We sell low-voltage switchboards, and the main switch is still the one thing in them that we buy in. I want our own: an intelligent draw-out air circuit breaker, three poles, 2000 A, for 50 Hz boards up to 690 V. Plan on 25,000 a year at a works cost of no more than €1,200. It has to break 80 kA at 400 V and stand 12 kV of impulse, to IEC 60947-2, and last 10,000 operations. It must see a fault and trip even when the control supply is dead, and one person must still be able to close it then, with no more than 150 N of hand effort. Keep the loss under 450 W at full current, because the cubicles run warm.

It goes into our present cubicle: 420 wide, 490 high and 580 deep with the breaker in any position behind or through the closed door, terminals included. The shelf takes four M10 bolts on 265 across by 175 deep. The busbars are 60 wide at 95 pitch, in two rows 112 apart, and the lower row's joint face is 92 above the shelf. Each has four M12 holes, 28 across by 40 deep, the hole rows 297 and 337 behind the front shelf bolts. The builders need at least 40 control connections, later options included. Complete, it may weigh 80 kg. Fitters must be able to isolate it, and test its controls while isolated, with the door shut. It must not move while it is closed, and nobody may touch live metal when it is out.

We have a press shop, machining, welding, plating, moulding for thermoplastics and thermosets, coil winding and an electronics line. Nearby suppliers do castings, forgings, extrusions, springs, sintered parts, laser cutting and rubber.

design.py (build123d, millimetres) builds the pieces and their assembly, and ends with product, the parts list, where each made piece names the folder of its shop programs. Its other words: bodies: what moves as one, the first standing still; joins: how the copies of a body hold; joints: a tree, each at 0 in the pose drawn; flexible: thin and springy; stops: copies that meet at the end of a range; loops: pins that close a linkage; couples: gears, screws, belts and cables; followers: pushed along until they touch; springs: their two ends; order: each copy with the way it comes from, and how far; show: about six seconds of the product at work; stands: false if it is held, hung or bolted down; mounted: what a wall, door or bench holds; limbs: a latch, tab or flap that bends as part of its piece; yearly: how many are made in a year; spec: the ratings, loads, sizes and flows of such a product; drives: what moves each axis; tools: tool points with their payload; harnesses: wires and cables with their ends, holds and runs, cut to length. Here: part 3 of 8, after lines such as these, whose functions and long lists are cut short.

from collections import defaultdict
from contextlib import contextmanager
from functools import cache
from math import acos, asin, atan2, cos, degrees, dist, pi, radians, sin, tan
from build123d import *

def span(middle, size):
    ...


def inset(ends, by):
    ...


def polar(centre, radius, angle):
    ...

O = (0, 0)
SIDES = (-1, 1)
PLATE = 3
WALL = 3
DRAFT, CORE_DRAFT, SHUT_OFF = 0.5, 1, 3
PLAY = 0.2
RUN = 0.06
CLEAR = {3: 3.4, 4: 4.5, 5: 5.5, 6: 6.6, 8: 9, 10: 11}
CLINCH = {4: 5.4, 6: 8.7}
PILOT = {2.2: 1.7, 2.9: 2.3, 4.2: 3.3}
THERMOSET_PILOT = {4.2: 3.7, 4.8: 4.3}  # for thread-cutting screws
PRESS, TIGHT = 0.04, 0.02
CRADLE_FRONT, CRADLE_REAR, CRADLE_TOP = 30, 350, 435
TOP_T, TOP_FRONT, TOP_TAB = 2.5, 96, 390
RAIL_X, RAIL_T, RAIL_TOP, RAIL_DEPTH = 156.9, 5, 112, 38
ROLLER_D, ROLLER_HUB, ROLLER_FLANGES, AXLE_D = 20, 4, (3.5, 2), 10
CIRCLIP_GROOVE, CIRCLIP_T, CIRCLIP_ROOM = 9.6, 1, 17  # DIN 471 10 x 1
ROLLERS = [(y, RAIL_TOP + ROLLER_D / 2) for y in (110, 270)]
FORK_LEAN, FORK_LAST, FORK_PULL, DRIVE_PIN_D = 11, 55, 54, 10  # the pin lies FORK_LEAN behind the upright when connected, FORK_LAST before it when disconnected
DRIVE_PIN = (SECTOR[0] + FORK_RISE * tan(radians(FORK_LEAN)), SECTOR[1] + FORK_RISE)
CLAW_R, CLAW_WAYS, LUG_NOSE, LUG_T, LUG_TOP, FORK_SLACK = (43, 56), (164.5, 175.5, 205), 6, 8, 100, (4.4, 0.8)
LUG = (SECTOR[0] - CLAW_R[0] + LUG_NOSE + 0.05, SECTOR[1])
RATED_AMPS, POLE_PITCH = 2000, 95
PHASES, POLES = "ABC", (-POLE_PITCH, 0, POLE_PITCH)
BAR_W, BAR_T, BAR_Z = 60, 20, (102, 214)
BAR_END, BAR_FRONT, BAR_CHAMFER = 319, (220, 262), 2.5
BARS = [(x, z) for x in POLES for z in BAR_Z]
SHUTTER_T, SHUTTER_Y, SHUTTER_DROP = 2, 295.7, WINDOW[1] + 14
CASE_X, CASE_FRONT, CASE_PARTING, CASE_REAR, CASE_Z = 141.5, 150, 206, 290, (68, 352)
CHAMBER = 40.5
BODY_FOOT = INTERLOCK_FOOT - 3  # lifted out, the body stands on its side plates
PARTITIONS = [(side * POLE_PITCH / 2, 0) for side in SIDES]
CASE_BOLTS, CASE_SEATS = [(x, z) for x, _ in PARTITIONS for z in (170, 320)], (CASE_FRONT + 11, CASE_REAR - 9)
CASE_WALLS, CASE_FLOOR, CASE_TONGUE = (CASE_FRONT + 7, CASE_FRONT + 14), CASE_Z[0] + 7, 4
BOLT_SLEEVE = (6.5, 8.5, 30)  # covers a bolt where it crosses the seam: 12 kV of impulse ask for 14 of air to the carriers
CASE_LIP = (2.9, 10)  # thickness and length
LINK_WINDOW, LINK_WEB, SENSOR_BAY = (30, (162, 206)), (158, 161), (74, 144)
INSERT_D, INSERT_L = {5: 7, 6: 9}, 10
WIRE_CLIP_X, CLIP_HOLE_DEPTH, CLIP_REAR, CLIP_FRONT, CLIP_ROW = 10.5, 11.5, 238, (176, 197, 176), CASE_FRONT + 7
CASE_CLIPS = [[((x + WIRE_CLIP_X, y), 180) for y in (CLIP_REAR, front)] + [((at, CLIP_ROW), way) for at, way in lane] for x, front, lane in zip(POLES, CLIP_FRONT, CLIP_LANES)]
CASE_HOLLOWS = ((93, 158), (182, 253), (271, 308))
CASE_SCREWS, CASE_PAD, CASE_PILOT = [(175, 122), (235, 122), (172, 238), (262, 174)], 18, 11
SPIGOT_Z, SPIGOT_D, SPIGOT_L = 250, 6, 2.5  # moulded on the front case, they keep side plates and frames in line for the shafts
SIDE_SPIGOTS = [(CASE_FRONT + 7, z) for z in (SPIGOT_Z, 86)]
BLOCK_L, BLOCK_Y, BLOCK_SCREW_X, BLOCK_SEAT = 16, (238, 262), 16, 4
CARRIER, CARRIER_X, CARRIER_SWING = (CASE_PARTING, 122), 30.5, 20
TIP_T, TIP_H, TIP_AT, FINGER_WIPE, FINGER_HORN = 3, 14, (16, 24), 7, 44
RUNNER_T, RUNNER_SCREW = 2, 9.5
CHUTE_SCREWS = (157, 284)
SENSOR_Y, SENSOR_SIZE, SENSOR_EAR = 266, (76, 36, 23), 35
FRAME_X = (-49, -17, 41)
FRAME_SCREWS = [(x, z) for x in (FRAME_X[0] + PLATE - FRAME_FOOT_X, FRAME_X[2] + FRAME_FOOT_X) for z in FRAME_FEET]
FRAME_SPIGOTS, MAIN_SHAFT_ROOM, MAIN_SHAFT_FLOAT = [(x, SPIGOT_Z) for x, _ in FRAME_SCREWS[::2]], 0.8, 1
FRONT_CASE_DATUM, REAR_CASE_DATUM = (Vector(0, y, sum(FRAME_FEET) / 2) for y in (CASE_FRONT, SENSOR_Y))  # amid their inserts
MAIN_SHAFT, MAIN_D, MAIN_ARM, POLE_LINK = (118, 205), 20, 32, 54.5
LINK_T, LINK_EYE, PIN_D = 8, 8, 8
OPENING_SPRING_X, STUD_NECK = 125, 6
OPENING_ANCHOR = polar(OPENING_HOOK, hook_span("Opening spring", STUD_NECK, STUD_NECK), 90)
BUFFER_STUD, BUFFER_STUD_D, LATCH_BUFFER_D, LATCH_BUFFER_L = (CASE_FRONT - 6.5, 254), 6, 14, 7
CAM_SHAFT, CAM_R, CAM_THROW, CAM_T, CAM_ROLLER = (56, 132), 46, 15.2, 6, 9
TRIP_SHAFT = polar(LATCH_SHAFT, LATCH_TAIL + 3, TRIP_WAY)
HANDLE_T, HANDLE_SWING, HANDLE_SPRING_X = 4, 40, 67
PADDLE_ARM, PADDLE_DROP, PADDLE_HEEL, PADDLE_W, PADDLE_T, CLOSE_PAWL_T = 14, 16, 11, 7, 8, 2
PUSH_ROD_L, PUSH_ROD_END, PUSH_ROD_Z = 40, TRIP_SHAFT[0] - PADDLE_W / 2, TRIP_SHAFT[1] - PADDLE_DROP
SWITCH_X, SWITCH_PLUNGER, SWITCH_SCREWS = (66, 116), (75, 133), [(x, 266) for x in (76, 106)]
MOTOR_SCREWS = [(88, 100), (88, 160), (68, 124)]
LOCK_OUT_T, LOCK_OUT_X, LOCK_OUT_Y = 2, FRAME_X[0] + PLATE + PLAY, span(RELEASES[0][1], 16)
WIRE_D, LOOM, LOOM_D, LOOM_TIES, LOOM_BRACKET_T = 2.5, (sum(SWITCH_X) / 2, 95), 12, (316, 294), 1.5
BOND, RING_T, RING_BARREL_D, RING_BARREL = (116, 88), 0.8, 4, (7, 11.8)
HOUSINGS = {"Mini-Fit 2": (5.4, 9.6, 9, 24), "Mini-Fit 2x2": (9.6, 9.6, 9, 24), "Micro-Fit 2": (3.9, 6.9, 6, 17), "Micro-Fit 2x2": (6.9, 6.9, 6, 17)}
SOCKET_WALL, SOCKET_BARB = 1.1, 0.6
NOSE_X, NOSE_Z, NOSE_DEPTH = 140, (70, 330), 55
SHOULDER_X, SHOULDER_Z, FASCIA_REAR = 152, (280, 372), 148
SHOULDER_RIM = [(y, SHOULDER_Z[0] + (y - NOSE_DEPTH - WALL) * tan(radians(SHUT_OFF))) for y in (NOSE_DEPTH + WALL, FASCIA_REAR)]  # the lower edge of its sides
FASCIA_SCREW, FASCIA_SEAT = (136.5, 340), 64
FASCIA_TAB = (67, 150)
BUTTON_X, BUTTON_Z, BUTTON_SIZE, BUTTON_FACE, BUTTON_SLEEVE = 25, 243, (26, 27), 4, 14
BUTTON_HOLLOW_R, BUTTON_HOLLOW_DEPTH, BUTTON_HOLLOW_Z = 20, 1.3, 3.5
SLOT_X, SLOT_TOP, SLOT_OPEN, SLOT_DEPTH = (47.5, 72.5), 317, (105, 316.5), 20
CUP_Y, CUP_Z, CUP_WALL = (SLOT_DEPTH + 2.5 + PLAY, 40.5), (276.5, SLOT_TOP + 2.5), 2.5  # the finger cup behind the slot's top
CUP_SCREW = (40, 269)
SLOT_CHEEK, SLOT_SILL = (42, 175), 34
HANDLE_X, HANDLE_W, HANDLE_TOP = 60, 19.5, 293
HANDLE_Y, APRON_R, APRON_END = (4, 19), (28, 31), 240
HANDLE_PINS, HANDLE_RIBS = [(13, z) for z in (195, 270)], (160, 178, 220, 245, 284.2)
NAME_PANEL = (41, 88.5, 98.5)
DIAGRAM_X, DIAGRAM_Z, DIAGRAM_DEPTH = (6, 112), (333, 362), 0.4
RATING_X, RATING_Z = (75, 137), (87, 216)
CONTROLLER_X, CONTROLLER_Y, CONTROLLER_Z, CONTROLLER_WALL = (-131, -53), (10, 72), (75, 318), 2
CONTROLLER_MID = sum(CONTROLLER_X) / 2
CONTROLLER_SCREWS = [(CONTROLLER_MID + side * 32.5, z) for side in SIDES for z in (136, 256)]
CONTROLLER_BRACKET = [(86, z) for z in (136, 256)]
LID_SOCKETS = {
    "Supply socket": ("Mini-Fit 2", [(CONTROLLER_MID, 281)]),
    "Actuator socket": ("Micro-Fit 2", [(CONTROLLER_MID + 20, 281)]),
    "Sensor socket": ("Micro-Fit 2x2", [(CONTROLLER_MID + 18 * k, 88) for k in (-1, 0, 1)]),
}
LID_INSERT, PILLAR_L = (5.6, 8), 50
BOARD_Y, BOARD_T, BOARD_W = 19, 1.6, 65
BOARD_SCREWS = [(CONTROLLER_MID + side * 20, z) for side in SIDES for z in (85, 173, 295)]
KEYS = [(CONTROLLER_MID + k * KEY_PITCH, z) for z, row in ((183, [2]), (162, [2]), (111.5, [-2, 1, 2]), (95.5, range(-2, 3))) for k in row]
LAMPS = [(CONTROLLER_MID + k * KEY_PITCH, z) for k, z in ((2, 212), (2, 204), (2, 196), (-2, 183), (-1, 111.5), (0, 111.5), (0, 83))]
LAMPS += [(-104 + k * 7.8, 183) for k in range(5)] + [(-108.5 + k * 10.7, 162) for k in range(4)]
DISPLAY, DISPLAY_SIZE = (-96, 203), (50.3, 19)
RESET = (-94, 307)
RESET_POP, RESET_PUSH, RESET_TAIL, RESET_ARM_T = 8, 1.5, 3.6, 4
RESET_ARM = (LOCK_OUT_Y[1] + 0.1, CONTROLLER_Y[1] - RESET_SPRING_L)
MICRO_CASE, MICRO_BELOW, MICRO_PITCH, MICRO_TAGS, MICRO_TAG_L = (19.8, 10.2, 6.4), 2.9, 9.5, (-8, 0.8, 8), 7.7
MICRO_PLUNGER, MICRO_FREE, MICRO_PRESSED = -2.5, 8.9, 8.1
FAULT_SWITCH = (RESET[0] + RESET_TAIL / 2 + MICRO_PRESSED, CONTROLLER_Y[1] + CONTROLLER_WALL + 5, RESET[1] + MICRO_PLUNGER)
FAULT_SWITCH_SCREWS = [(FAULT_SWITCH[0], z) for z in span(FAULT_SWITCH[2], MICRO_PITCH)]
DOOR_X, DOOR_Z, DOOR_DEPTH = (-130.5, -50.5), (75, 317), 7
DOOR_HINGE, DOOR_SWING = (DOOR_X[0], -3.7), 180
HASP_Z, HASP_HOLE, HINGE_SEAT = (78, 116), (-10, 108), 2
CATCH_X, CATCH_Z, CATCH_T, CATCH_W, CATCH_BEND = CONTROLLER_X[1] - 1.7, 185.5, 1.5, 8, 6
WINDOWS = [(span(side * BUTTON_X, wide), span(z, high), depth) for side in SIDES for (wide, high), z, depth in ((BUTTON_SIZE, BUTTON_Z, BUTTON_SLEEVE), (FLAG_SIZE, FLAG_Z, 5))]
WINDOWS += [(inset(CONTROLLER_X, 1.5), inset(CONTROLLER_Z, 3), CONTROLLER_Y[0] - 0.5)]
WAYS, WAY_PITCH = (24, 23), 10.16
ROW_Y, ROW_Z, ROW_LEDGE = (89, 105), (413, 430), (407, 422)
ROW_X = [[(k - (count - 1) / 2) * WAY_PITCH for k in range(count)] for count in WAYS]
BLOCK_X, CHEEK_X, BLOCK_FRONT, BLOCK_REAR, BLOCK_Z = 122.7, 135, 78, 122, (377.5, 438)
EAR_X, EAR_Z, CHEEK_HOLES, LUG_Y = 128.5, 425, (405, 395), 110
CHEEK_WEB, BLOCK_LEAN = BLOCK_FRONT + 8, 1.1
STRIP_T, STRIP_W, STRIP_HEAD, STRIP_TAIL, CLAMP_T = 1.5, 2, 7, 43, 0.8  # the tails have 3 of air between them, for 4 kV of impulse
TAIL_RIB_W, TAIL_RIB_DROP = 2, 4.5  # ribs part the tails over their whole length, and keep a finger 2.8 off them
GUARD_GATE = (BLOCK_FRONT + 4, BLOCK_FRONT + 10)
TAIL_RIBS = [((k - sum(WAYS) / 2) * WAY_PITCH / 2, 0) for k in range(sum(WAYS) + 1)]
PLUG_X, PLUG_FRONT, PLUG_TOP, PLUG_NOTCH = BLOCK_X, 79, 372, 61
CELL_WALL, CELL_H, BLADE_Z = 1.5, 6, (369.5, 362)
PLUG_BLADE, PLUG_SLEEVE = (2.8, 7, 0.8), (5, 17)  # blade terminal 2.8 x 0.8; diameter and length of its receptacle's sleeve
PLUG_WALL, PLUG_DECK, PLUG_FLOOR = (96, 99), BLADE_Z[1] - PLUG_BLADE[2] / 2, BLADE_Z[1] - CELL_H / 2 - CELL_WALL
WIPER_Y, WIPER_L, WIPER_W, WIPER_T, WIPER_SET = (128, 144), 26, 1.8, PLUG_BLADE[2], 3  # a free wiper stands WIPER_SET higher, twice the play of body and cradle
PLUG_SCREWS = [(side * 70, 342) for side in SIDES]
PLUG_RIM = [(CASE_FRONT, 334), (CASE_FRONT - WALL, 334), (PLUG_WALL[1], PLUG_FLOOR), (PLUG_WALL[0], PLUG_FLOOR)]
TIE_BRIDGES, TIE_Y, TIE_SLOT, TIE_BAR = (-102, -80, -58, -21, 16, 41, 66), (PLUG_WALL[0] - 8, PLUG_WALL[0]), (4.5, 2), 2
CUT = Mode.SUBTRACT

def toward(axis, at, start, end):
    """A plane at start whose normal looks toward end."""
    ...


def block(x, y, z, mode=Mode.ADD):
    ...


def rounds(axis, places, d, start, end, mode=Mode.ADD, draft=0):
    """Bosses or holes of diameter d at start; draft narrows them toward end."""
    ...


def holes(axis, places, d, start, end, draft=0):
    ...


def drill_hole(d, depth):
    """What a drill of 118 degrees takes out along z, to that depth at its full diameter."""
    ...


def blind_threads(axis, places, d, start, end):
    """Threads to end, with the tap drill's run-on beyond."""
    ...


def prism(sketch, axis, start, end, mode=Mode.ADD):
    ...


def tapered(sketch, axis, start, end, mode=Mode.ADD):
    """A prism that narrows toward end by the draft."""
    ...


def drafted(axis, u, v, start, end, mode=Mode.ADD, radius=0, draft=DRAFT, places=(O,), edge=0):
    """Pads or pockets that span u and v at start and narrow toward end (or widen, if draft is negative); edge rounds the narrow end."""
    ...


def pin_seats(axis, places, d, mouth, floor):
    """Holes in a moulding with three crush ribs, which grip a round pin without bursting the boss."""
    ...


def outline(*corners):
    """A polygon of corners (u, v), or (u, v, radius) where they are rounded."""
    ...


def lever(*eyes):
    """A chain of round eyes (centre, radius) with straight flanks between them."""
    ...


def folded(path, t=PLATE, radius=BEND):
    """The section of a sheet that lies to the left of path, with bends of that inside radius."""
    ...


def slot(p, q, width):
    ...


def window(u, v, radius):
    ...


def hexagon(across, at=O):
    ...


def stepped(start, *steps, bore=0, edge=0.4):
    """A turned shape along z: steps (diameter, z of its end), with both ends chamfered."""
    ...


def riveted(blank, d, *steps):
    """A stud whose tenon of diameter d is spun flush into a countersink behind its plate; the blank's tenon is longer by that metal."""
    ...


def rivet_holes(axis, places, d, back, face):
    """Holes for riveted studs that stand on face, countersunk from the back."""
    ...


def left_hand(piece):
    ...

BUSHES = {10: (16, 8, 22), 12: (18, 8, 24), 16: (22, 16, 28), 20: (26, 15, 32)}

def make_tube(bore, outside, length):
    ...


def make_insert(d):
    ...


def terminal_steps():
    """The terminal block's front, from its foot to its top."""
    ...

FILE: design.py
def terminal_hollow():
    (foot, top), (low, high) = BLOCK_Z, ROW_LEDGE
    first, second = (y + STRIP_T for y in ROW_Y)
    with BuildPart(mode=Mode.PRIVATE) as hollow:
        prism(outline(
            (BLOCK_FRONT + WALL, foot), (BLOCK_FRONT + WALL + 0.2, 396), (first - 6, low - WALL), (first + WALL, low - WALL), (first + WALL + 0.2, high - WALL),
            (second + WALL, high - WALL), (second + WALL + 0.2, top - WALL), (BLOCK_REAR - WALL - BLOCK_LEAN, top - WALL), (BLOCK_REAR - WALL, foot)), "x", -BLOCK_X, BLOCK_X)
        drafted("z", span(0, 2 * BLOCK_X - 3), (0, CASE_FRONT), foot, top, Mode.INTERSECT, draft=CORE_DRAFT)
    return hollow.part


def tail_ribs(front, rear, nose):
    """Ribs between the strips' tails, whose noses lead the wipers in."""
    half = [(nose / 2, front), (TAIL_RIB_W / 2, front + WALL), (TAIL_RIB_W / 2, rear)]
    with BuildPart(mode=Mode.PRIVATE) as rib:
        tapered(outline(*half, *[(-x, y) for x, y in half[::-1]]), "z", BLOCK_Z[0], BLOCK_Z[0] - TAIL_RIB_DROP)
    with Locations(TAIL_RIBS):
        add(rib.part)


@cache
def make_terminal_block():
    (foot, top), high, hollow = BLOCK_Z, ROW_LEDGE[1], terminal_hollow()
    shelf, ear = ROW_Y[1] + STRIP_TAIL + WALL, TOP_FRONT - 4
    with BuildPart() as cheek:
        prism(outline((BLOCK_FRONT, foot - 1.5), (TOP_FRONT, foot - 1.5), (TOP_FRONT, top), (ear, top), (ear, 410.5), (BLOCK_FRONT, 410)), "x", BLOCK_X, CHEEK_X)
        drafted("x", (0, TOP_FRONT), (0, 2 * top), BLOCK_X, CHEEK_X, Mode.INTERSECT)
        prism(outline((BLOCK_X, BLOCK_FRONT), (BLOCK_X, ear), (BLOCK_X - PLAY, ear)), "z", CHEEK_HOLES[1], 410)  # draft of its inner face
        drafted("x", span(LUG_Y, 12), (high, high + WALL), BLOCK_X, EAR_X + 5)
        rounds("z", [(EAR_X, LUG_Y)], 8.6, high + 1, CRADLE_TOP - TOP_T, draft=DRAFT)
        prism(outline((BLOCK_X, high + 1), (BLOCK_X + PLAY, high + 1), (BLOCK_X, top)), "y", ROW_Y[1] + STRIP_T, LUG_Y + 5.5)  # draft of the wall beside that boss
        holes("z", [(EAR_X, LUG_Y)], PILOT[4.2], CRADLE_TOP - TOP_T, high, DRAFT)
        holes("y", [(EAR_X, EAR_Z)], CLEAR[5], ear, TOP_FRONT, DRAFT)
        holes("y", [(EAR_X, CHEEK_HOLES[0])], 7.5, BLOCK_FRONT, BLOCK_FRONT + 5, 1)
        holes("y", [(EAR_X, CHEEK_HOLES[0])], 7.5, TOP_FRONT, CHEEK_WEB, 1)
        holes("y", [(EAR_X, CHEEK_HOLES[0])], CLEAR[3] + PLAY, BLOCK_FRONT, TOP_FRONT, DRAFT)
        holes("y", [(EAR_X, CHEEK_HOLES[1])], 7.5, BLOCK_FRONT, TOP_FRONT - WALL, 1)
        drafted("y", span(EAR_X, 4.2), (378.5, 388.5), BLOCK_FRONT, TOP_FRONT - WALL, CUT, places=[(-2.6, 0), (2.6, 0)])
    with BuildPart() as body:
        prism(outline(*terminal_steps(), (BLOCK_REAR - BLOCK_LEAN, top), (BLOCK_REAR, foot + WALL, 2), (shelf, foot + WALL), (shelf, foot)), "x", -BLOCK_X, BLOCK_X)
        add(hollow, mode=CUT)
        for row, y, z, ledge, ceiling in zip(ROW_X, ROW_Y, ROW_Z, ROW_LEDGE, (high - 0.2, top)):
            barriers = [(row[0] + (k - 0.5) * WAY_PITCH, 0) for k in range(len(row) + 1)]
            drafted("y", span(0, 1.5), (ledge - 0.5, ceiling), y + STRIP_T, y + STRIP_T - 8, places=barriers)
            with Locations((0, y + STRIP_T / 2, ledge - WALL / 2)), GridLocations(WAY_PITCH, 1, len(row), 1):
                Box(STRIP_HEAD - 2 * PRESS, STRIP_T, WALL, mode=CUT)
            holes("y", [(x, z) for x in row], CLEAR[3], y + STRIP_T, y + STRIP_T + WALL + 1, 1)
        tail_ribs(BLOCK_REAR - WALL, shelf, 1.4)
        add([cheek.part, cheek.part.mirror(Plane.YZ)])
    return body.part


@cache
def make_terminal_guard():
    """A comb that closes the terminal block's underside once the strips are in; its ribs run on in those of the block."""
    foot, front, rear = BLOCK_Z[0], BLOCK_FRONT + WALL, BLOCK_REAR - WALL
    with BuildPart() as guard:
        drafted("z", span(0, 2 * BLOCK_X), (BLOCK_FRONT, ROW_Y[0] - 3), foot, foot + WALL)
        drafted("z", span(0, TAIL_RIB_W), (front + 1, BLOCK_REAR), foot, foot + WALL, places=TAIL_RIBS)
        add(terminal_hollow(), mode=Mode.INTERSECT)  # bar and ribs enter the block, whose walls locate them
        tail_ribs(BLOCK_FRONT + 1, rear, 0.8)
        drafted("z", (TAIL_RIBS[-1][0], BLOCK_X - 1), GUARD_GATE, foot, foot - WALL)  # pad for the gate
    return guard.part


@cache
def make_terminal_strip(row):
    foot, neck, z = BLOCK_Z[0] - STRIP_T, ROW_LEDGE[row] - WALL - 2, ROW_Z[row]
    half = [(STRIP_W / 2, neck - 5), (STRIP_W / 2, neck - 2, 1), (STRIP_HEAD / 2, neck, 1), (STRIP_HEAD / 2, z + 5, 1.5)]
    with BuildPart() as strip:
        prism(folded([(0, neck - 5), (0, foot), (STRIP_TAIL, foot)], STRIP_T, 1.5), "x", *span(0, STRIP_W))
        prism(outline(*half, *[(-x, *rest) for x, *rest in half[::-1]]), "y", 0, STRIP_T)
        holes("y", [(0, z)], 3, 0, STRIP_T)
    return strip.part


@cache
def make_wire_clamp():
    with BuildPart() as clamp:
        prism(window(span(0, STRIP_HEAD), span(0, STRIP_HEAD), 0.8), "z", 0, CLAMP_T)
        holes("z", [O], 3.2, 0, CLAMP_T)
    return clamp.part


@cache
def tie_bridge():
    (front, rear), (wide, high) = TIE_Y, TIE_SLOT
    with BuildPart(mode=Mode.PRIVATE) as bridge:
        drafted("y", span(0, wide + 2 * TIE_BAR), (PLUG_FLOOR - high - TIE_BAR, PLUG_FLOOR + 1), rear, front, radius=0.9)
        drafted("y", span(0, wide), (PLUG_FLOOR - high, PLUG_FLOOR + 2), front, rear, CUT, 0.5)
    return bridge.part

@cache
def make_secondary_plug():
    (near, far), under, foot, (wide, _, thick) = PLUG_WALL, PLUG_DECK - WALL, PLUG_RIM[0][1], PLUG_BLADE
    with BuildPart() as plug:
        prism(outline(*PLUG_RIM, (near, PLUG_TOP), (far - 0.1, PLUG_TOP), (far, PLUG_DECK), (CASE_FRONT, PLUG_DECK)), "x", -PLUG_X, PLUG_X)
        drafted("z", span(0, 2 * PLUG_X), (0, CASE_REAR), foot, PLUG_TOP, Mode.INTERSECT)
        drafted("z", span(0, 2 * PLUG_X - 4), (far + 0.1, CASE_FRONT - WALL + 0.1), foot, under, CUT, 2, edge=1.2)
        drafted("z", span(0, 1.2), (far + 6, CASE_FRONT - 2), PLUG_DECK, PLUG_TOP - 2, places=TAIL_RIBS)  # a channel for each wiper
        drafted("y", span(0, 2 * PLUG_X - 0.8), (PLUG_FLOOR, PLUG_TOP), near, PLUG_FRONT)
        for row, z, ceiling in zip(ROW_X, BLADE_Z, (CELL_H, CELL_H / 2)):
            drafted("y", span(0, WAY_PITCH - CELL_WALL), (-CELL_H / 2, ceiling), PLUG_FRONT, near, CUT, 0.8, places=[(x, z) for x in row])
            with Locations((0, (near + far) / 2, z)), GridLocations(WAY_PITCH, 1, len(row), 1):
                Box(wide - 2 * PRESS, far - near, thick, mode=CUT)
        drafted("y", span(0, WAY_PITCH / 2 - CELL_WALL), span(0, CELL_H), PLUG_FRONT, near, CUT, 0.8, places=[(side * TAIL_RIBS[-1][0], BLADE_Z[1]) for side in SIDES])
        holes("y", PLUG_SCREWS, CLEAR[5], CASE_FRONT, CASE_FRONT - WALL - 1, 1)
        add([Pos(x, 0, 0) * tie_bridge() for x in TIE_BRIDGES])
    return plug.part


@cache
def make_plug_contact(row):
    """A blade that is barbed in the plug's wall, a shoulder behind that wall, and the wiper."""
    (wide, long, thick), (near, far), shoulder = PLUG_BLADE, PLUG_WALL, 1.2
    edge, tip, reach = wide / 2, near - far - long, WIPER_Y[row] - far
    crest = BLOCK_Z[0] - STRIP_T - BLADE_Z[row] - thick / 2 + 0.45
    barb = [(edge, -0.6), (edge - 0.3, -1.8), (edge, -1.8)]
    half = [(edge + 0.4, shoulder), (edge + 0.4, 0), (edge, 0), *barb, (edge, tip, 0.6)]
    with BuildPart() as leaf:
        prism(folded([(reach + 6, crest - 5), (reach, crest), (reach - WIPER_L, 0), (shoulder, 0)], thick, 2), "x", *span(0, WIPER_W))
        prism(outline(*half, *[(-x, *rest) for x, *rest in half[::-1]]), "z", -thick, 0)
    return leaf.part


@cache
def make_plug_receptacle():
    (wide, long, thick), (d, length) = PLUG_BLADE, PLUG_SLEEVE
    with BuildPart() as sleeve:
        rounds("y", [O], d, 0, -length)
        holes("y", [O], WIRE_D + 0.8, -length, 3 - length)
        block(span(0, wide), (-long, 0), span(0, thick - PRESS), CUT)
    return sleeve.part


def plug_cell(number):
    """The middle of the floor of the cell under that control terminal."""
    k, row = divmod(number - 1, 2)
    return ROW_X[row][k], PLUG_WALL[0], BLADE_Z[row]


# Fascia and what shows in it


@cache
def fascia_moulding():
    back, nose, shoulder = NOSE_DEPTH + WALL, span(0, 2 * NOSE_X), span(0, 2 * SHOULDER_X)
    screws = [(side * FASCIA_SCREW[0], FASCIA_SCREW[1]) for side in SIDES]
    with BuildPart(mode=Mode.PRIVATE) as pocket:  # behind the ramp at the foot of the handle slot
        prism(outline((WALL + 1, NOSE_Z[0] + WALL), (SLOT_DEPTH + 2.5, SLOT_OPEN[0] - 2.2), (SLOT_DEPTH + 2.5, NOSE_Z[0] + WALL - 0.17)), "x", *inset(SLOT_X, -1))
        drafted("y", SLOT_X, NOSE_Z, SLOT_DEPTH + 2.5, 0, Mode.INTERSECT)
    with BuildPart() as fascia:
        drafted("y", nose, NOSE_Z, 0, back, radius=2, draft=-DRAFT, edge=1)
        drafted("y", shoulder, SHOULDER_Z, NOSE_DEPTH, FASCIA_REAR, radius=2, draft=-DRAFT, edge=1)
        drafted("y", inset(nose, WALL), inset(NOSE_Z, WALL), WALL, back, CUT, 2, -CORE_DRAFT, edge=0.8)
        drafted("y", inset(shoulder, WALL), (SHOULDER_Z[0] - 10, SHOULDER_Z[1] - WALL), back, FASCIA_REAR, CUT, 2.5, -CORE_DRAFT)
        drafted("y", span(0, 2 * PLUG_X + 1), span(SHOULDER_Z[1], 12), PLUG_NOTCH, FASCIA_REAR, CUT, draft=-SHUT_OFF)
        prism(outline(*SHOULDER_RIM, (FASCIA_REAR, NOSE_Z[0]), (back, NOSE_Z[0])), "x", *inset(shoulder, -WALL), CUT)
        for u, v, depth in WINDOWS:
            drafted("y", inset(u, -2), inset(v, -2), WALL, depth)
            drafted("y", u, v, 0, depth, CUT)
        drafted("y", span(CATCH_X, 8), span(CATCH_Z, CATCH_W + 2), CONTROLLER_Y[0], WALL, CUT, draft=SHUT_OFF)  # for the door's catch
        # handle slot
        drafted("y", inset(SLOT_X, -2.5), (NOSE_Z[0] + 1, SLOT_TOP + 2.5), WALL, SLOT_DEPTH + 2.5)
        drafted("y", SLOT_X, (NOSE_Z[0] + 1.2, SLOT_TOP), 0, SLOT_DEPTH, CUT)
        prism(outline((0, NOSE_Z[0] + 1.2), (SLOT_DEPTH, SLOT_OPEN[0]), (SLOT_DEPTH, NOSE_Z[0] + 1.2)), "x", *SLOT_X)
        add(pocket.part, mode=CUT)
        block(inset(SLOT_X, 0.5), (SLOT_DEPTH, SLOT_DEPTH + 2.5), SLOT_OPEN, CUT)
        for ends, depth in (((SLOT_OPEN[0] - 5, SLOT_CHEEK[1]), SLOT_CHEEK[0]), (inset(CUP_Z, 0.5), CUP_Y[1])):  # its side runs on beside the handle's apron and the finger cup
            drafted("y", (SLOT_X[1] - 0.1, SLOT_X[1] + 2.2), ends, SLOT_DEPTH + 2.5, depth)
        drafted("y", inset(SLOT_X, -1), (SLOT_OPEN[0] - 2, SLOT_OPEN[0]), SLOT_DEPTH + 2.5, SLOT_SILL)
        block(span(0, 2 * NAME_PANEL[0]), (0, 0.6), NAME_PANEL[1:], CUT)
        block(DIAGRAM_X, (NOSE_DEPTH, NOSE_DEPTH + DIAGRAM_DEPTH), DIAGRAM_Z, CUT)  # panel for the wiring diagram
        # ledges and sealing lug of the door
        for z in ((DOOR_Z[0] - WALL, DOOR_Z[0]), (DOOR_Z[1], DOOR_Z[1] + WALL)):
            drafted("y", (DOOR_X[0] - 4, DOOR_X[1]), z, 0, -DOOR_DEPTH)
        drafted("y", (DOOR_X[1] + PLAY, DOOR_X[1] + PLAY + WALL), HASP_Z, 0, -13, radius=1)
        # screw seats
        rounds("y", screws, 16, back, FASCIA_SEAT, draft=1)
        holes("y", screws, 11.5, NOSE_DEPTH, FASCIA_SEAT - 4, 1)
        holes("y", screws, CLEAR[5], NOSE_DEPTH, FASCIA_SEAT)
        # tabs that the ends of the lower screws enter
        y, z = FASCIA_TAB
        drafted("y", span(0, 2.4), span(z, 14), back, y + 6, places=[(side * (CASE_X - 1.25), 0) for side in SIDES])
    return fascia.part


@cache
def make_fascia():
    with BuildPart() as fascia:
        add(fascia_moulding())
        holes("z", [DOOR_HINGE], HINGE_SEAT, *inset(DOOR_Z, -WALL))
        holes("x", [HASP_HOLE], 2.5, DOOR_X[1], DOOR_X[1] + 5)
        holes("x", [FASCIA_TAB], 4.1, -CASE_X, CASE_X)
    return fascia.part


@cache
def make_finger_cup():
    """Deepens the slot's top, so that a finger hooks behind the handle. It stays on the frame, and the fascia comes off straight over the handle."""
    face, (front, rear), (low, high), (y, z) = FRAME_X[2] + PLATE, CUP_Y, CUP_Z, CUP_SCREW
    near, far = span(y, 13.6)  # its lug lies between the heads of two of the frame's screws, and can't turn
    with BuildPart() as cup:
        prism(outline((front, low), (near, low, 1), (near, z - 6, 3), (far, z - 6, 3), (far, high, 6), (front, high)), "x", face, face + CUP_WALL)
        tapered(folded([(front, low), (rear, low), (rear, high), (front, high)], CUP_WALL, 1.5), "x", face + CUP_WALL, SLOT_X[1] - 0.6)
        holes("x", [CUP_SCREW], CLEAR[4], face, face + CUP_WALL)
    return cup.part


@cache
def make_rating_plate():
    with BuildPart() as plate:
        prism(window(RATING_X, RATING_Z, 2), "z", 0, 0.5)
    return plate.part


@cache
def make_push_button():
    wide, high = (size - 0.6 for size in BUTTON_SIZE)
    rod, floor = [(0, TRIP_SHAFT[1] - PADDLE_DROP - BUTTON_Z)], BUTTON_FACE + 2.5
    with BuildPart() as button:
        drafted("y", span(0, wide), span(0, high), BUTTON_SLEEVE, BUTTON_FACE - 1, radius=1, edge=0.6)
        holes("x", [(BUTTON_FACE - 1 + BUTTON_HOLLOW_DEPTH - BUTTON_HOLLOW_R, BUTTON_HOLLOW_Z)], 2 * BUTTON_HOLLOW_R, -wide, wide)  # finger hollow, between two ridges
        block(span(0, wide + 11), (BUTTON_SLEEVE, BUTTON_SLEEVE + 2), span(0, high))
        drafted("y", span(0, wide - 4), span(0, high - 4), BUTTON_SLEEVE + 2, floor, CUT, 1, edge=0.6)
        rounds("y", rod, 7.4, floor, BUTTON_SLEEVE + 8, draft=DRAFT)
        pin_seats("y", rod, 4, BUTTON_SLEEVE + 8, floor)
        drafted("y", span(0, 6), span(0, 1.4), floor, PUSH_ROD_END - PUSH_ROD_L, places=rod)  # the push rod bears on it
    return button.part


@cache
def handle_grip_moulding():
    """A ribbed channel over the lever's blade, with an apron that closes the fascia's slot."""
    (left, right), (face, back), (inner, outer) = span(HANDLE_X, HANDLE_W), HANDLE_Y, APRON_R
    front, rear = lambda by: window(inset((left, right), by), (100, HANDLE_TOP - by), 3.2 - by), polar(CAM_SHAFT, inner, APRON_END)[0] + 1
    with BuildPart(mode=Mode.PRIVATE) as hollow:
        tapered(front(2.5), "y", rear, 0)
        prism(outline((face + WALL, HANDLE_TOP), (face + WALL, 165.8, 37), polar(CAM_SHAFT, inner - 1, 186), (rear, 130), (rear, HANDLE_TOP)), "x", left, right, Mode.INTERSECT)
        for thick, levels in ((1.8, HANDLE_RIBS), (4.6, [z for _, z in HANDLE_PINS])):
            drafted("y", (left, right), span(0, thick), face, rear, CUT, places=[(0, z) for z in levels])
    with BuildPart(mode=Mode.PRIVATE) as seat:
        drafted("y", span(HANDLE_X, HANDLE_T), (100, HANDLE_TOP), face + WALL, rear, draft=-DRAFT)
        prism(handle_blade(), "x", left, right, Mode.INTERSECT)
    with BuildPart() as grip:
        with BuildSketch(Plane.YZ.offset(left - 1)):
            add(outline((face, HANDLE_TOP - 0.2, 2), (face, 165, 40), polar(CAM_SHAFT, outer, 185), CAM_SHAFT, polar(CAM_SHAFT, 34, 145), (back, 172, 10), (back, HANDLE_TOP)))
            with BuildLine():
                CenterArc(CAM_SHAFT, outer, 180, APRON_END - 180)
                Polyline(polar(CAM_SHAFT, outer, APRON_END), CAM_SHAFT, polar(CAM_SHAFT, outer, 180))
            make_face()
            with Locations(CAM_SHAFT):
                Circle(inner, mode=CUT)
        extrude(amount=HANDLE_W + 2)
        tapered(front(-0.2), "y", rear, 0, Mode.INTERSECT)
        add([hollow.part, seat.part], mode=CUT)
    return grip.part


@cache
def make_handle_grip():
    with BuildPart() as grip:
        add(handle_grip_moulding())
        holes("x", HANDLE_PINS, 3, *span(HANDLE_X, HANDLE_W + 2))
    return grip.part


@cache
def controller_door_moulding():
    z, floor = inset(DOOR_Z, 0.3), 2 - DOOR_DEPTH
    with BuildPart() as door:
        drafted("y", DOOR_X, z, -0.3, -DOOR_DEPTH)
        rounds("z", [DOOR_HINGE], 6, *inset(z, 0.1))
        drafted("y", (DOOR_X[0] + 3, DOOR_X[1] - 2), inset(z, 2), -0.3, floor, CUT, 1, edge=0.5)
        drafted("y", (DOOR_X[0] - 1, DOOR_X[0] + 8), inset(z, 8), -0.3, floor, CUT, 1, edge=0.5)  # the barrel is hollow between its two knuckles
        block((DOOR_X[1] - 2, DOOR_X[1] - 0.1), (-0.3, 0), span(CATCH_Z, 40))  # rests on the fascia
        block((DOOR_X[1] - 1, DOOR_X[1] + 3), (-DOOR_DEPTH, floor), span(CATCH_Z, 13))  # finger tab
        drafted("y", (DOOR_X[1] - 1, DOOR_X[1] + 0.1), span(CATCH_Z, 13.6), floor, -0.3)
        drafted("y", (DOOR_X[1] - 2.1, DOOR_X[1] - 0.1), span(HASP_HOLE[1], 12), -DOOR_DEPTH, -13)
        rounds("y", [RESET], 9, -DOOR_DEPTH, -DOOR_DEPTH - 1)
        holes("y", [RESET], 5, 0, -DOOR_DEPTH - 1)
        # a catch that snaps behind the fascia's wall, and the slit through which its barb is moulded
        drafted("y", (CATCH_X - CATCH_T, CATCH_X), span(CATCH_Z, CATCH_W), floor, WALL + 2.5)
        prism(outline((CATCH_X - 0.3, WALL - 0.45), (CATCH_X + 0.7, WALL + 0.55), (CATCH_X - 0.3, WALL + 2.5)), "z", *span(CATCH_Z, CATCH_W - 2))
        drafted("y", (CATCH_X - 0.1, CATCH_X + 2), span(CATCH_Z, CATCH_W - 0.8), -DOOR_DEPTH, WALL - 0.2, CUT)
    return door.part


@cache
def make_controller_door():
    with BuildPart() as door:
        add(controller_door_moulding())
        holes("x", [HASP_HOLE], 2.5, DOOR_X[1] - 3, DOOR_X[1])
        with Locations([toward("z", DOOR_HINGE, z, CATCH_Z).location for z in DOOR_Z]):
            add(drill_hole(2.1, 6), mode=CUT)
    return door.part


@cache
def make_controller_case():
    face, rear = CONTROLLER_Y
    floor = face + CONTROLLER_WALL
    with BuildPart() as case:
        drafted("y", CONTROLLER_X, CONTROLLER_Z, face, rear, radius=3, draft=-DRAFT)
        drafted("y", inset(CONTROLLER_X, CONTROLLER_WALL), inset(CONTROLLER_Z, CONTROLLER_WALL), floor, rear, CUT, 2, -CORE_DRAFT, edge=0.6)
        rounds("y", CONTROLLER_SCREWS, 10.6, floor, rear - PILLAR_L, draft=DRAFT)
        holes("y", CONTROLLER_SCREWS, LID_INSERT[0], rear - PILLAR_L, floor, DRAFT)
        rounds("y", BOARD_SCREWS, 6, floor, BOARD_Y, draft=DRAFT)
        holes("y", BOARD_SCREWS, PILOT[2.9], BOARD_Y, floor)
        rounds("y", LAMPS, 5.6, floor, BOARD_Y - 2, draft=DRAFT)
        holes("y", LAMPS, 3.2, face, BOARD_Y, -DRAFT)
        holes("y", KEYS, 4.9, face, floor)
        holes("y", [RESET], 6.3, face, floor)
        drafted("y", span(CONTROLLER_X[1], 8), span(RESET[1], RESET_ARM_T + 2 * PLAY), RESET_ARM[0] - RESET_POP, rear, CUT, draft=-SHUT_OFF)  # for the reset button's arm
        block(span(DISPLAY[0], DISPLAY_SIZE[0] + 0.4), (face, floor), span(DISPLAY[1], DISPLAY_SIZE[1] + 0.4), CUT)
    return case.part


@cache
def make_controller_lid():
    rear = CONTROLLER_Y[1]
    with BuildPart() as lid:
        prism(window(inset(CONTROLLER_X, -0.5), inset(CONTROLLER_Z, -0.5), 3), "y", rear, rear + CONTROLLER_WALL)
        holes("y", CONTROLLER_SCREWS, CLEAR[4], rear, rear + CONTROLLER_WALL)
        for housing, places in LID_SOCKETS.values():
            wide, high = (size + 2 * SOCKET_WALL + PLAY for size in HOUSINGS[housing][:2])
            for x, z in places:
                prism(window(span(x, wide), span(z, high), 0.5), "y", rear, rear + CONTROLLER_WALL, CUT)
        holes("y", [RESET], RESET_TAIL + 0.3, rear, rear + CONTROLLER_WALL)
        rounds("y", FAULT_SWITCH_SCREWS, 5, rear + CONTROLLER_WALL, FAULT_SWITCH[1], draft=DRAFT)
        holes("y", FAULT_SWITCH_SCREWS, PILOT[2.2], FAULT_SWITCH[1], rear, -DRAFT)
    return lid.part


@cache
def make_controller_board():
    with BuildPart() as board:
        prism(window(span(CONTROLLER_MID, BOARD_W), inset(CONTROLLER_Z, 3), 2), "z", 0, BOARD_T)
        holes("z", CONTROLLER_SCREWS, 12, 0, BOARD_T)
        holes("z", BOARD_SCREWS, 3.2, 0, BOARD_T)
        holes("z", [RESET], 7, 0, BOARD_T)
    return board.part


@cache
def make_controller_bracket():
    y = CONTROLLER_Y[1] + CONTROLLER_WALL
    with BuildPart() as bracket:
        prism(folded([(-CASE_X, y + 19), (-CASE_X, y), (CONTROLLER_X[1] + 1, y)], 2, 2), "z", CONTROLLER_BRACKET[0][1] - 12, CONTROLLER_BRACKET[1][1] + 12)
        holes("y", CONTROLLER_SCREWS, CLEAR[4], y, y + 2)
        holes("x", CONTROLLER_BRACKET, CLINCH[4], -CASE_X, 2 - CASE_X)
    return bracket.part


@cache
def make_reset_button():
    """Behind the face its stem carries the arm for the lock-out bar, the spring, and the tail for the fault switch"""
    tip, seat, shoulder = CONTROLLER_Y[0] - 5, RESET_ARM[1], CONTROLLER_Y[1] - RESET_PUSH
    tail, cone = RESET_TAIL / 2, FAULT_SWITCH[1] + 4.5
    with BuildPart() as button:
        revolve(outline(
            (0, tip), (2.55, tip), (3.05, tip + 0.5), (3.05, BOARD_Y + 2), (2.3, BOARD_Y + 4), (2.3, seat - 2), (3.5, seat - 2), (3.5, seat), (2.3, seat),
            (2.3, shoulder), (tail, shoulder), (tail, cone), (0.6, cone + 3.5), (0, cone + 3.5)), Axis.Y)
        for side in SIDES:
            drafted("z", (0, LOCK_OUT_X + LOCK_OUT_T + 0.8 - RESET[0]), RESET_ARM, 0, side * RESET_ARM_T / 2)
    return button.part


@cache
def make_fault_switch():
    (long, high, thick), top = MICRO_CASE, MICRO_CASE[1] - MICRO_BELOW
    with BuildPart() as case:
        prism(window(span(0, long), (top - high, top), 0.4), "z", 0, thick)
        holes("z", [(x, 0) for x in span(0, MICRO_PITCH)], 2.35, 0, thick)
        holes("y", [(MICRO_PLUNGER, thick / 2)], 2.1, top, top - 2.2)
    return case.part


@cache
def make_fault_switch_plunger():
    with BuildPart() as plunger:
        rounds("y", [(MICRO_PLUNGER, MICRO_CASE[2] / 2)], 2, MICRO_FREE - 2.8, MICRO_FREE)
        fillet(plunger.edges().group_by(Axis.Y)[-1], 0.4)
    return plunger.part


@cache
def make_fault_switch_tags():
    with BuildPart() as tags:
        for x in MICRO_TAGS:
            block(span(x, 0.5), (-MICRO_BELOW - MICRO_TAG_L, -MICRO_BELOW), span(MICRO_CASE[2] / 2, 2.8))  # blade terminal 2.8 x 0.5
    return tags.part


@cache
def make_lid_insert():
    outside, length = LID_INSERT
    with BuildPart() as insert:
        stepped(0, (outside, 3), (outside - 0.6, 4.5), (outside - 0.1, length), bore=4, edge=0)
    return insert.part


@cache
def make_lid_pillar():
    with BuildPart() as pillar:
        prism(hexagon(7), "z", 0, PILLAR_L)
        stepped(-7, (4, 1))
        holes("z", [O], 4, PILLAR_L, PILLAR_L - 9)
    return pillar.part


@cache
def make_panel_socket(housing):
    """It goes through the lid from inside, up to its flange, and the barbs on its sides spring out behind."""
    wide, high, depth, length = HOUSINGS[housing]
    side, mouth = wide / 2 + SOCKET_WALL, length / 2
    with BuildPart() as socket:
        prism(window(span(0, 2 * side), span(0, high + 2 * SOCKET_WALL), 0.5), "z", -mouth, mouth)
        block(span(0, 2 * side + 4), span(0, high / 2), (-1.5, 0))
        for way in SIDES:
            prism(outline((way * side, CONTROLLER_WALL), (way * (side + SOCKET_BARB), CONTROLLER_WALL), (way * side, mouth - 1)), "y", *span(0, high / 2))
        block(span(0, wide + PLAY), span(0, high + PLAY), (mouth - depth - PLAY, mouth), CUT)
    return socket.part


@cache
def make_display():
    with BuildPart() as display:
        block(span(0, DISPLAY_SIZE[0]), span(0, DISPLAY_SIZE[1]), (0, 8))
        with BuildSketch(Plane.XY.offset(8)), GridLocations(12.7, 1, 4, 1):
            with GridLocations(1, 6.4, 1, 3):
                Rectangle(5, 1.2)
            with GridLocations(6.8, 6.4, 2, 2):
                Rectangle(1.2, 5)
        extrude(amount=-0.2, mode=CUT)
    return display.part


@cache
def make_key():
    with BuildPart() as key:
        block(span(0, 6), span(0, 6), (0, 3.6))
        stepped(3, (4.5, 14), edge=0.5)
    return key.part


@cache
def make_lamp():
    with BuildPart() as lamp:
        revolve(Plane.XZ * outline(O, (1.9, 0), (1.9, 1), (1.5, 1), (1.5, 9, 1.2), (0, 9)), Axis.Z)
    return lamp.part


# Pole case and side plates


def case_foot(y):
    """The height of the case's underside, which has draft from the parting."""
    return CASE_Z[0] + abs(y - CASE_PARTING) * tan(radians(DRAFT))


def case_half(end):
    """The shell from the parting to the face at end, before its chambers are sunk."""
    prism(outline((CASE_PARTING, CASE_Z[0]), (end, case_foot(end)), (end, CASE_Z[1]), (CASE_PARTING, CASE_Z[1])), "x", -CASE_X, CASE_X)


def case_inserts(end):
    """Thread and place of the inserts that are moulded into the half with its face at end."""
    own = lambda y: (y < CASE_PARTING) == (end < CASE_PARTING)
    seats = [(6, facing("y", at, CASE_FRONT, 1)) for at in FRAME_SCREWS if own(CASE_FRONT)]
    seats += [(6, facing("x", at, side * CASE_X, -side)) for side in SIDES for at in CASE_SCREWS if own(at[0])]
    return seats + [(5, facing("z", (x, y), CASE_Z[1], -1)) for x in POLES for y in CHUTE_SCREWS if own(y)]


def case_fittings(wall, back, seat, end):
    """What both halves have: seats for the carriers' pivots, floor ribs, hollows in the partitions, bolt holes and inserts."""
    inner, way = CARRIER_X + PLATE + 0.3, 1 if end > CASE_PARTING else -1
    pad, (y, z) = (inner + CHAMBER + 2) / 2, CASE_SCREWS[2 + (way > 0)]
    across = span(0, 2 * (pad - inner))
    drafted("y", across, span(CARRIER[1], 20), CASE_PARTING, wall, draft=-DRAFT, places=[(x + side * pad, 0) for x in POLES for side in SIDES])
    drafted("y", across, span(z, CASE_PAD), y - way * CASE_PAD / 2, back + way, draft=-DRAFT, places=[(side * (POLE_PITCH + pad), 0) for side in SIDES])
    drafted("y", span(WIRE_CLIP_X, 9), span(CASE_FLOOR + 3, 10), CASE_PARTING, wall, radius=1.5, draft=-DRAFT, places=[(x, 0) for x in POLES])
    for ends in CASE_HOLLOWS:
        drafted("y", span(0, 7), ends, end, CASE_PARTING + (-7 if end < CASE_PARTING else 14), CUT, 2, places=PARTITIONS)
    for x in POLES:
        holes("x", [CARRIER], 10, *span(x, 80.4))
    holes("y", CASE_BOLTS, CLEAR[6], seat, CASE_PARTING + CASE_TONGUE * (end < CASE_PARTING), -DRAFT)
    holes("y", CASE_BOLTS, BOLT_SLEEVE[1] + PLAY, CASE_PARTING + way * (BOLT_SLEEVE[2] / 2 + 2 * PLAY), CASE_PARTING, -DRAFT)
    for d, place in case_inserts(end):
        add([place * make_insert(d), place * make_tube(0, d, INSERT_L)], mode=CUT)


def case_lap(play, mode):
    """Tongues, or their grooves, that keep an arc's gas out of the next pole, and lips that put 16 of creepage between the outer poles and the side plates."""
    for ends in ((CASE_FLOOR, 162), (178, 312), (328, CASE_Z[1] - 4)):
        drafted("y", span(0, 5 + 2 * play), inset(ends, -play), CASE_PARTING, CASE_PARTING + CASE_TONGUE + 2 * play, mode, 1.5, 3, PARTITIONS)
    thick, long = CASE_LIP
    with BuildPart(mode=Mode.PRIVATE) as lips:
        drafted("y", span(0, 2 * (thick + play)), (CASE_FLOOR - play, CASE_Z[1] + 5), CASE_PARTING, CASE_PARTING + long + 2 * play, draft=CORE_DRAFT, places=[(side * CASE_X, 0) for side in SIDES])
        block(span(0, 2 * CASE_X), (CASE_FRONT, CASE_REAR), CASE_Z, Mode.INTERSECT)
    add(lips.part, mode=mode)


def clip_pilots(end):
    """The screws of the wire clips under the half with its face at end."""
    return [at for clips in CASE_CLIPS for at, _ in clips if (at[1] < CASE_PARTING) == (end < CASE_PARTING)]


def drilled_case(moulding, datum, end):
    pilot = drill_hole(THERMOSET_PILOT[4.2], CLIP_HOLE_DEPTH)
    with BuildPart() as case, Locations(-datum):
        add(moulding)
        with Locations([(*at, CASE_Z[0]) for at in clip_pilots(end)]):
            add(pilot, mode=CUT)
    return case.part


@cache
def front_case_moulding():
    chamber, poles, (thin, thick) = span(0, 2 * CHAMBER), [(x, 0) for x in POLES], CASE_WALLS
    (wide, ends), (near, far) = LINK_WINDOW, LINK_WEB
    with BuildPart() as case:
        case_half(CASE_FRONT)
        drafted("y", chamber, (CASE_FLOOR, CASE_Z[1] + 10), CASE_PARTING, thick, CUT, 3, places=poles, edge=1.5)
        drafted("y", inset(chamber, 2), (98, 248), thick, thin, CUT, 3, places=poles, edge=2)
        drafted("y", inset(chamber, 4), (280, 330), CASE_FRONT, thin, CUT, 4, places=poles, edge=2)
        # the shaft's arms swing into a pocket, whose floor lets only the link through and keeps the arc's gas from the mechanism
        drafted("y", span(0, wide + 2 * WALL), inset(ends, -WALL), thin, far, radius=4 + WALL, places=poles)
        drafted("y", span(0, wide), ends, CASE_FRONT, near, CUT, 4, places=poles, edge=1)
        drafted("y", span(0, LINK_T + 1), inset(ends, 2), far, near, CUT, 0.5, places=poles)
        case_lap(0, Mode.ADD)
        case_fittings(thin, thin, CASE_SEATS[0], CASE_FRONT)
        holes("y", CASE_BOLTS, 13, CASE_FRONT, CASE_SEATS[0], DRAFT)
        holes("y", PLUG_SCREWS + SWITCH_SCREWS, THERMOSET_PILOT[4.8], CASE_FRONT, CASE_FRONT + CASE_PILOT, DRAFT)
        rounds("y", FRAME_SPIGOTS, SPIGOT_D - RUN, CASE_FRONT, CASE_FRONT - SPIGOT_L, draft=DRAFT)
        for side in SIDES:
            rounds("x", SIDE_SPIGOTS, SPIGOT_D - RUN, side * CASE_X, side * (CASE_X + SPIGOT_L), draft=DRAFT)
    return case.part


@cache
def make_front_case():
    return drilled_case(front_case_moulding(), FRONT_CASE_DATUM, CASE_FRONT)

@cache
def rear_case_moulding():
    chamber, poles = span(0, 2 * CHAMBER), [(x, 0) for x in POLES]
    low, high = (y + BLOCK_L for y in BLOCK_Y)
    with BuildPart() as case:
        case_half(CASE_REAR)
        drafted("y", chamber, (CASE_FLOOR, CASE_Z[1] + 10), CASE_PARTING, low, CUT, 3, places=poles)
        drafted("y", inset(chamber, 0.6), (SENSOR_BAY[1] + 6, CASE_Z[1] + 10), low, high, CUT, 0.5, places=poles)
        drafted("y", span(0, SENSOR_SIZE[0] + 2), SENSOR_BAY, CASE_REAR, SENSOR_Y, CUT, 3, places=poles, edge=0.7)
        drafted("y", span(0, BAR_W + 1.2), span(0, BAR_T + 1.2), low, CASE_REAR, CUT, places=BARS)
        drafted("y", span(0, 7), (CASE_Z[0] - 2, CASE_Z[0] + 8), CASE_REAR, SENSOR_Y + 1, CUT, places=poles)  # for the sensors' leads
        drafted("y", span(0, 7), (SENSOR_BAY[0], CASE_HOLLOWS[0][0] - 5), CASE_REAR, CASE_PARTING + 14, CUT, 2, places=PARTITIONS)
        case_fittings(low, high, CASE_SEATS[1], CASE_REAR)
        case_lap(0.15, CUT)
        for wall, z in zip((low, high), BAR_Z):
            screws = [(x + side * BLOCK_SCREW_X, z + BAR_T) for x in POLES for side in SIDES]
            holes("y", screws, CLEAR[6], wall, wall + BLOCK_SEAT, -DRAFT)
            holes("y", screws, 13, wall + BLOCK_SEAT, CASE_REAR, -DRAFT)
        holes("y", CASE_BOLTS, 16, CASE_REAR, CASE_SEATS[1], DRAFT)
        holes("y", [(x, BAR_Z[0] + SENSOR_EAR) for x in POLES], THERMOSET_PILOT[4.2], SENSOR_Y, SENSOR_Y - 9, DRAFT)
    return case.part


@cache
def make_rear_case():
    return drilled_case(rear_case_moulding(), REAR_CASE_DATUM, CASE_REAR)


@cache
def make_screw_cap():  # covers the live head of an upper bar's screw, and holds by a squeezed ring
    with BuildPart() as cap:
        revolve(Plane.XZ * outline((0, 0), (5.15, 0), (5.25, -5), (6.3, -5), (6.85, -3.4), (6.85, -2.4), (6.55, -1.4), (6.55, 0), (9, 0), (9, 1.5, 0.8), (0, 1.5)), Axis.Z)
    return cap.part


@cache
def make_body_side_right():
    outside, front, (foot, top) = CASE_X + PLATE, NOSE_DEPTH + WALL + 0.5, CASE_Z
    neck, (y, z) = FASCIA_SEAT + 8, SIDE_SPIGOTS[1]
    with BuildPart() as side:
        prism(outline(
            (front, BODY_FOOT, 3), (front + 28, BODY_FOOT, 3), (front + 38, foot + 2, 5),
            (LUG[0] - 22, foot + 2, 5), (LUG[0] - 12, BODY_FOOT + 2, 3), (LUG[0] + 24, BODY_FOOT + 2, 3), (LUG[0] + 34, foot + 2, 5),
            (CASE_REAR - 38, foot + 2, 5), (CASE_REAR - 28, BODY_FOOT, 3), (CASE_REAR, BODY_FOOT, 3),
            (CASE_REAR, top, 3), (215, top, 5), (205, top + 36, 8), (165, top + 36, 8), (155, top, 5),
            (neck, top), (neck, top - 28, 1.5), (front, top - 28, 3)), "x", CASE_X, outside)
        prism(folded([(FASCIA_SCREW[0] - 9, FASCIA_SEAT), (outside, FASCIA_SEAT), (outside, neck)], radius=2.4), "z", top - 24, top)
        holes("y", [FASCIA_SCREW], 5, FASCIA_SEAT, FASCIA_SEAT + PLATE)
        prism(slot((181, top + 24), (189, top + 24), 14), "x", CASE_X, outside, CUT)  # lifting eye, above the chutes' lids
        prism(slot(*[(y, at) for at in span(z, 1)], SPIGOT_D + 0.1), "x", CASE_X, outside, CUT)
        for places, d in (
            (SIDE_SPIGOTS[:1], SPIGOT_D + 0.1),
            (CASE_SCREWS + MOTOR_SCREWS, CLEAR[6]),
            (CONTROLLER_BRACKET, CLEAR[4]),
            ([FASCIA_TAB, BOND], 4),
            ([OPENING_ANCHOR], STUD_NECK + 0.1),
            ([BUFFER_STUD], BUFFER_STUD_D),
            ([MAIN_SHAFT], BUSHES[16][0]),
        ):
            holes("x", places, d, CASE_X, outside)
        rivet_holes("x", ROLLERS, AXLE_D, CASE_X, outside)
        rivet_holes("x", [DRIVE_PIN], PIN_D, CASE_X, outside)
    return side.part


@cache
def make_body_side_left():
    return left_hand(make_body_side_right())


@cache
def make_roller_axle(blank=False):
    rail = RAIL_X - CASE_X - PLATE
    groove = rail + ROLLER_HUB + 0.1
    with BuildPart() as axle:
        riveted(blank, AXLE_D, (16, rail - ROLLER_FLANGES[0] - PLAY), (AXLE_D - RUN, groove), (CIRCLIP_GROOVE, groove + CIRCLIP_T + 0.1), (AXLE_D - RUN, groove + 2.6))
    return axle.part


@cache
def make_roller():  # a flange on each side keeps the drawn-out rail under it
    inner, outer = ROLLER_FLANGES
    with BuildPart() as roller:
        stepped(-inner, (ROLLER_D + 6, -0.3), (ROLLER_D, RAIL_T + 0.3), (ROLLER_D + 6, RAIL_T + outer), bore=AXLE_D)
        holes("z", [O], CIRCLIP_ROOM, ROLLER_HUB, RAIL_T + outer)
    return roller.part


@cache
def make_drive_pin(blank=False):
    with BuildPart() as pin:
        riveted(blank, PIN_D, (16, 4), (DRIVE_PIN_D, RAIL_X - ROLLER_FLANGES[0] - PLAY - CASE_X - PLATE))
    return pin.part


@cache
def make_holding_lug():
    top, back = LUG_TOP - LUG[1], 17
    with BuildPart() as lug:
        prism(outline((0, -LUG_NOSE), (back, -LUG_NOSE, 3), (back, top, 3), (0, top, 3)), "z", 0, LUG_T)
        prism(lever((O, LUG_NOSE), ((LUG_NOSE / 2, top / 2), LUG_NOSE / 3)), "z", 0, LUG_T)
    return lug.part


@cache
def make_shutter_ramp():  # holds the shutter open until the bars have left it
    corner = BAR_END - SHUTTER_Y
    with BuildPart() as ramp:
        prism(outline((-12, 0, 2), (corner, 0, 3), (*polar((corner, 0), 12, -60), 2), (corner + 6, -20, 2), (-12, -20, 2)), "z", 0, PLATE)
    return ramp.part


# Poles


@cache
def make_bar(row):
    with BuildPart() as bar:
        block(span(0, BAR_W), (BAR_FRONT[row] - BAR_END, 0), span(0, BAR_T))
        chamfer(bar.faces().sort_by(Axis.Y)[-1].edges(), BAR_CHAMFER)
    return bar.part


@cache
def make_bar_block():
    with BuildPart() as lug:
        block(span(0, BAR_W), (0, BLOCK_L), span(0, BAR_T))
        holes("y", [(side * BLOCK_SCREW_X, 0) for side in SIDES], 6, 0, BLOCK_L)
        blind_threads("z", [(0, RUNNER_SCREW)], 5, BAR_T / 2, 0)
    return lug.part


@cache
def make_tip(width, height=TIP_H):
    with BuildPart() as tip:
        block(span(0, width), span(0, height), (0, TIP_T))
        for side, end in zip(SIDES, span(0, height)):
            prism(outline((end - side * 5, TIP_T), (end, TIP_T), (end, TIP_T - 0.8)), "x", -width, width, CUT)
    return tip.part


@cache
def make_arc_runner():
    with BuildPart() as runner:
        prism(folded([(7, 62), (-1, 18), (-1, 0), (BLOCK_L - 0.5, 0)], RUNNER_T, 2), "x", -20, 20)
        holes("z", [(0, RUNNER_SCREW)], CLEAR[5], 0, RUNNER_T)
    return runner.part
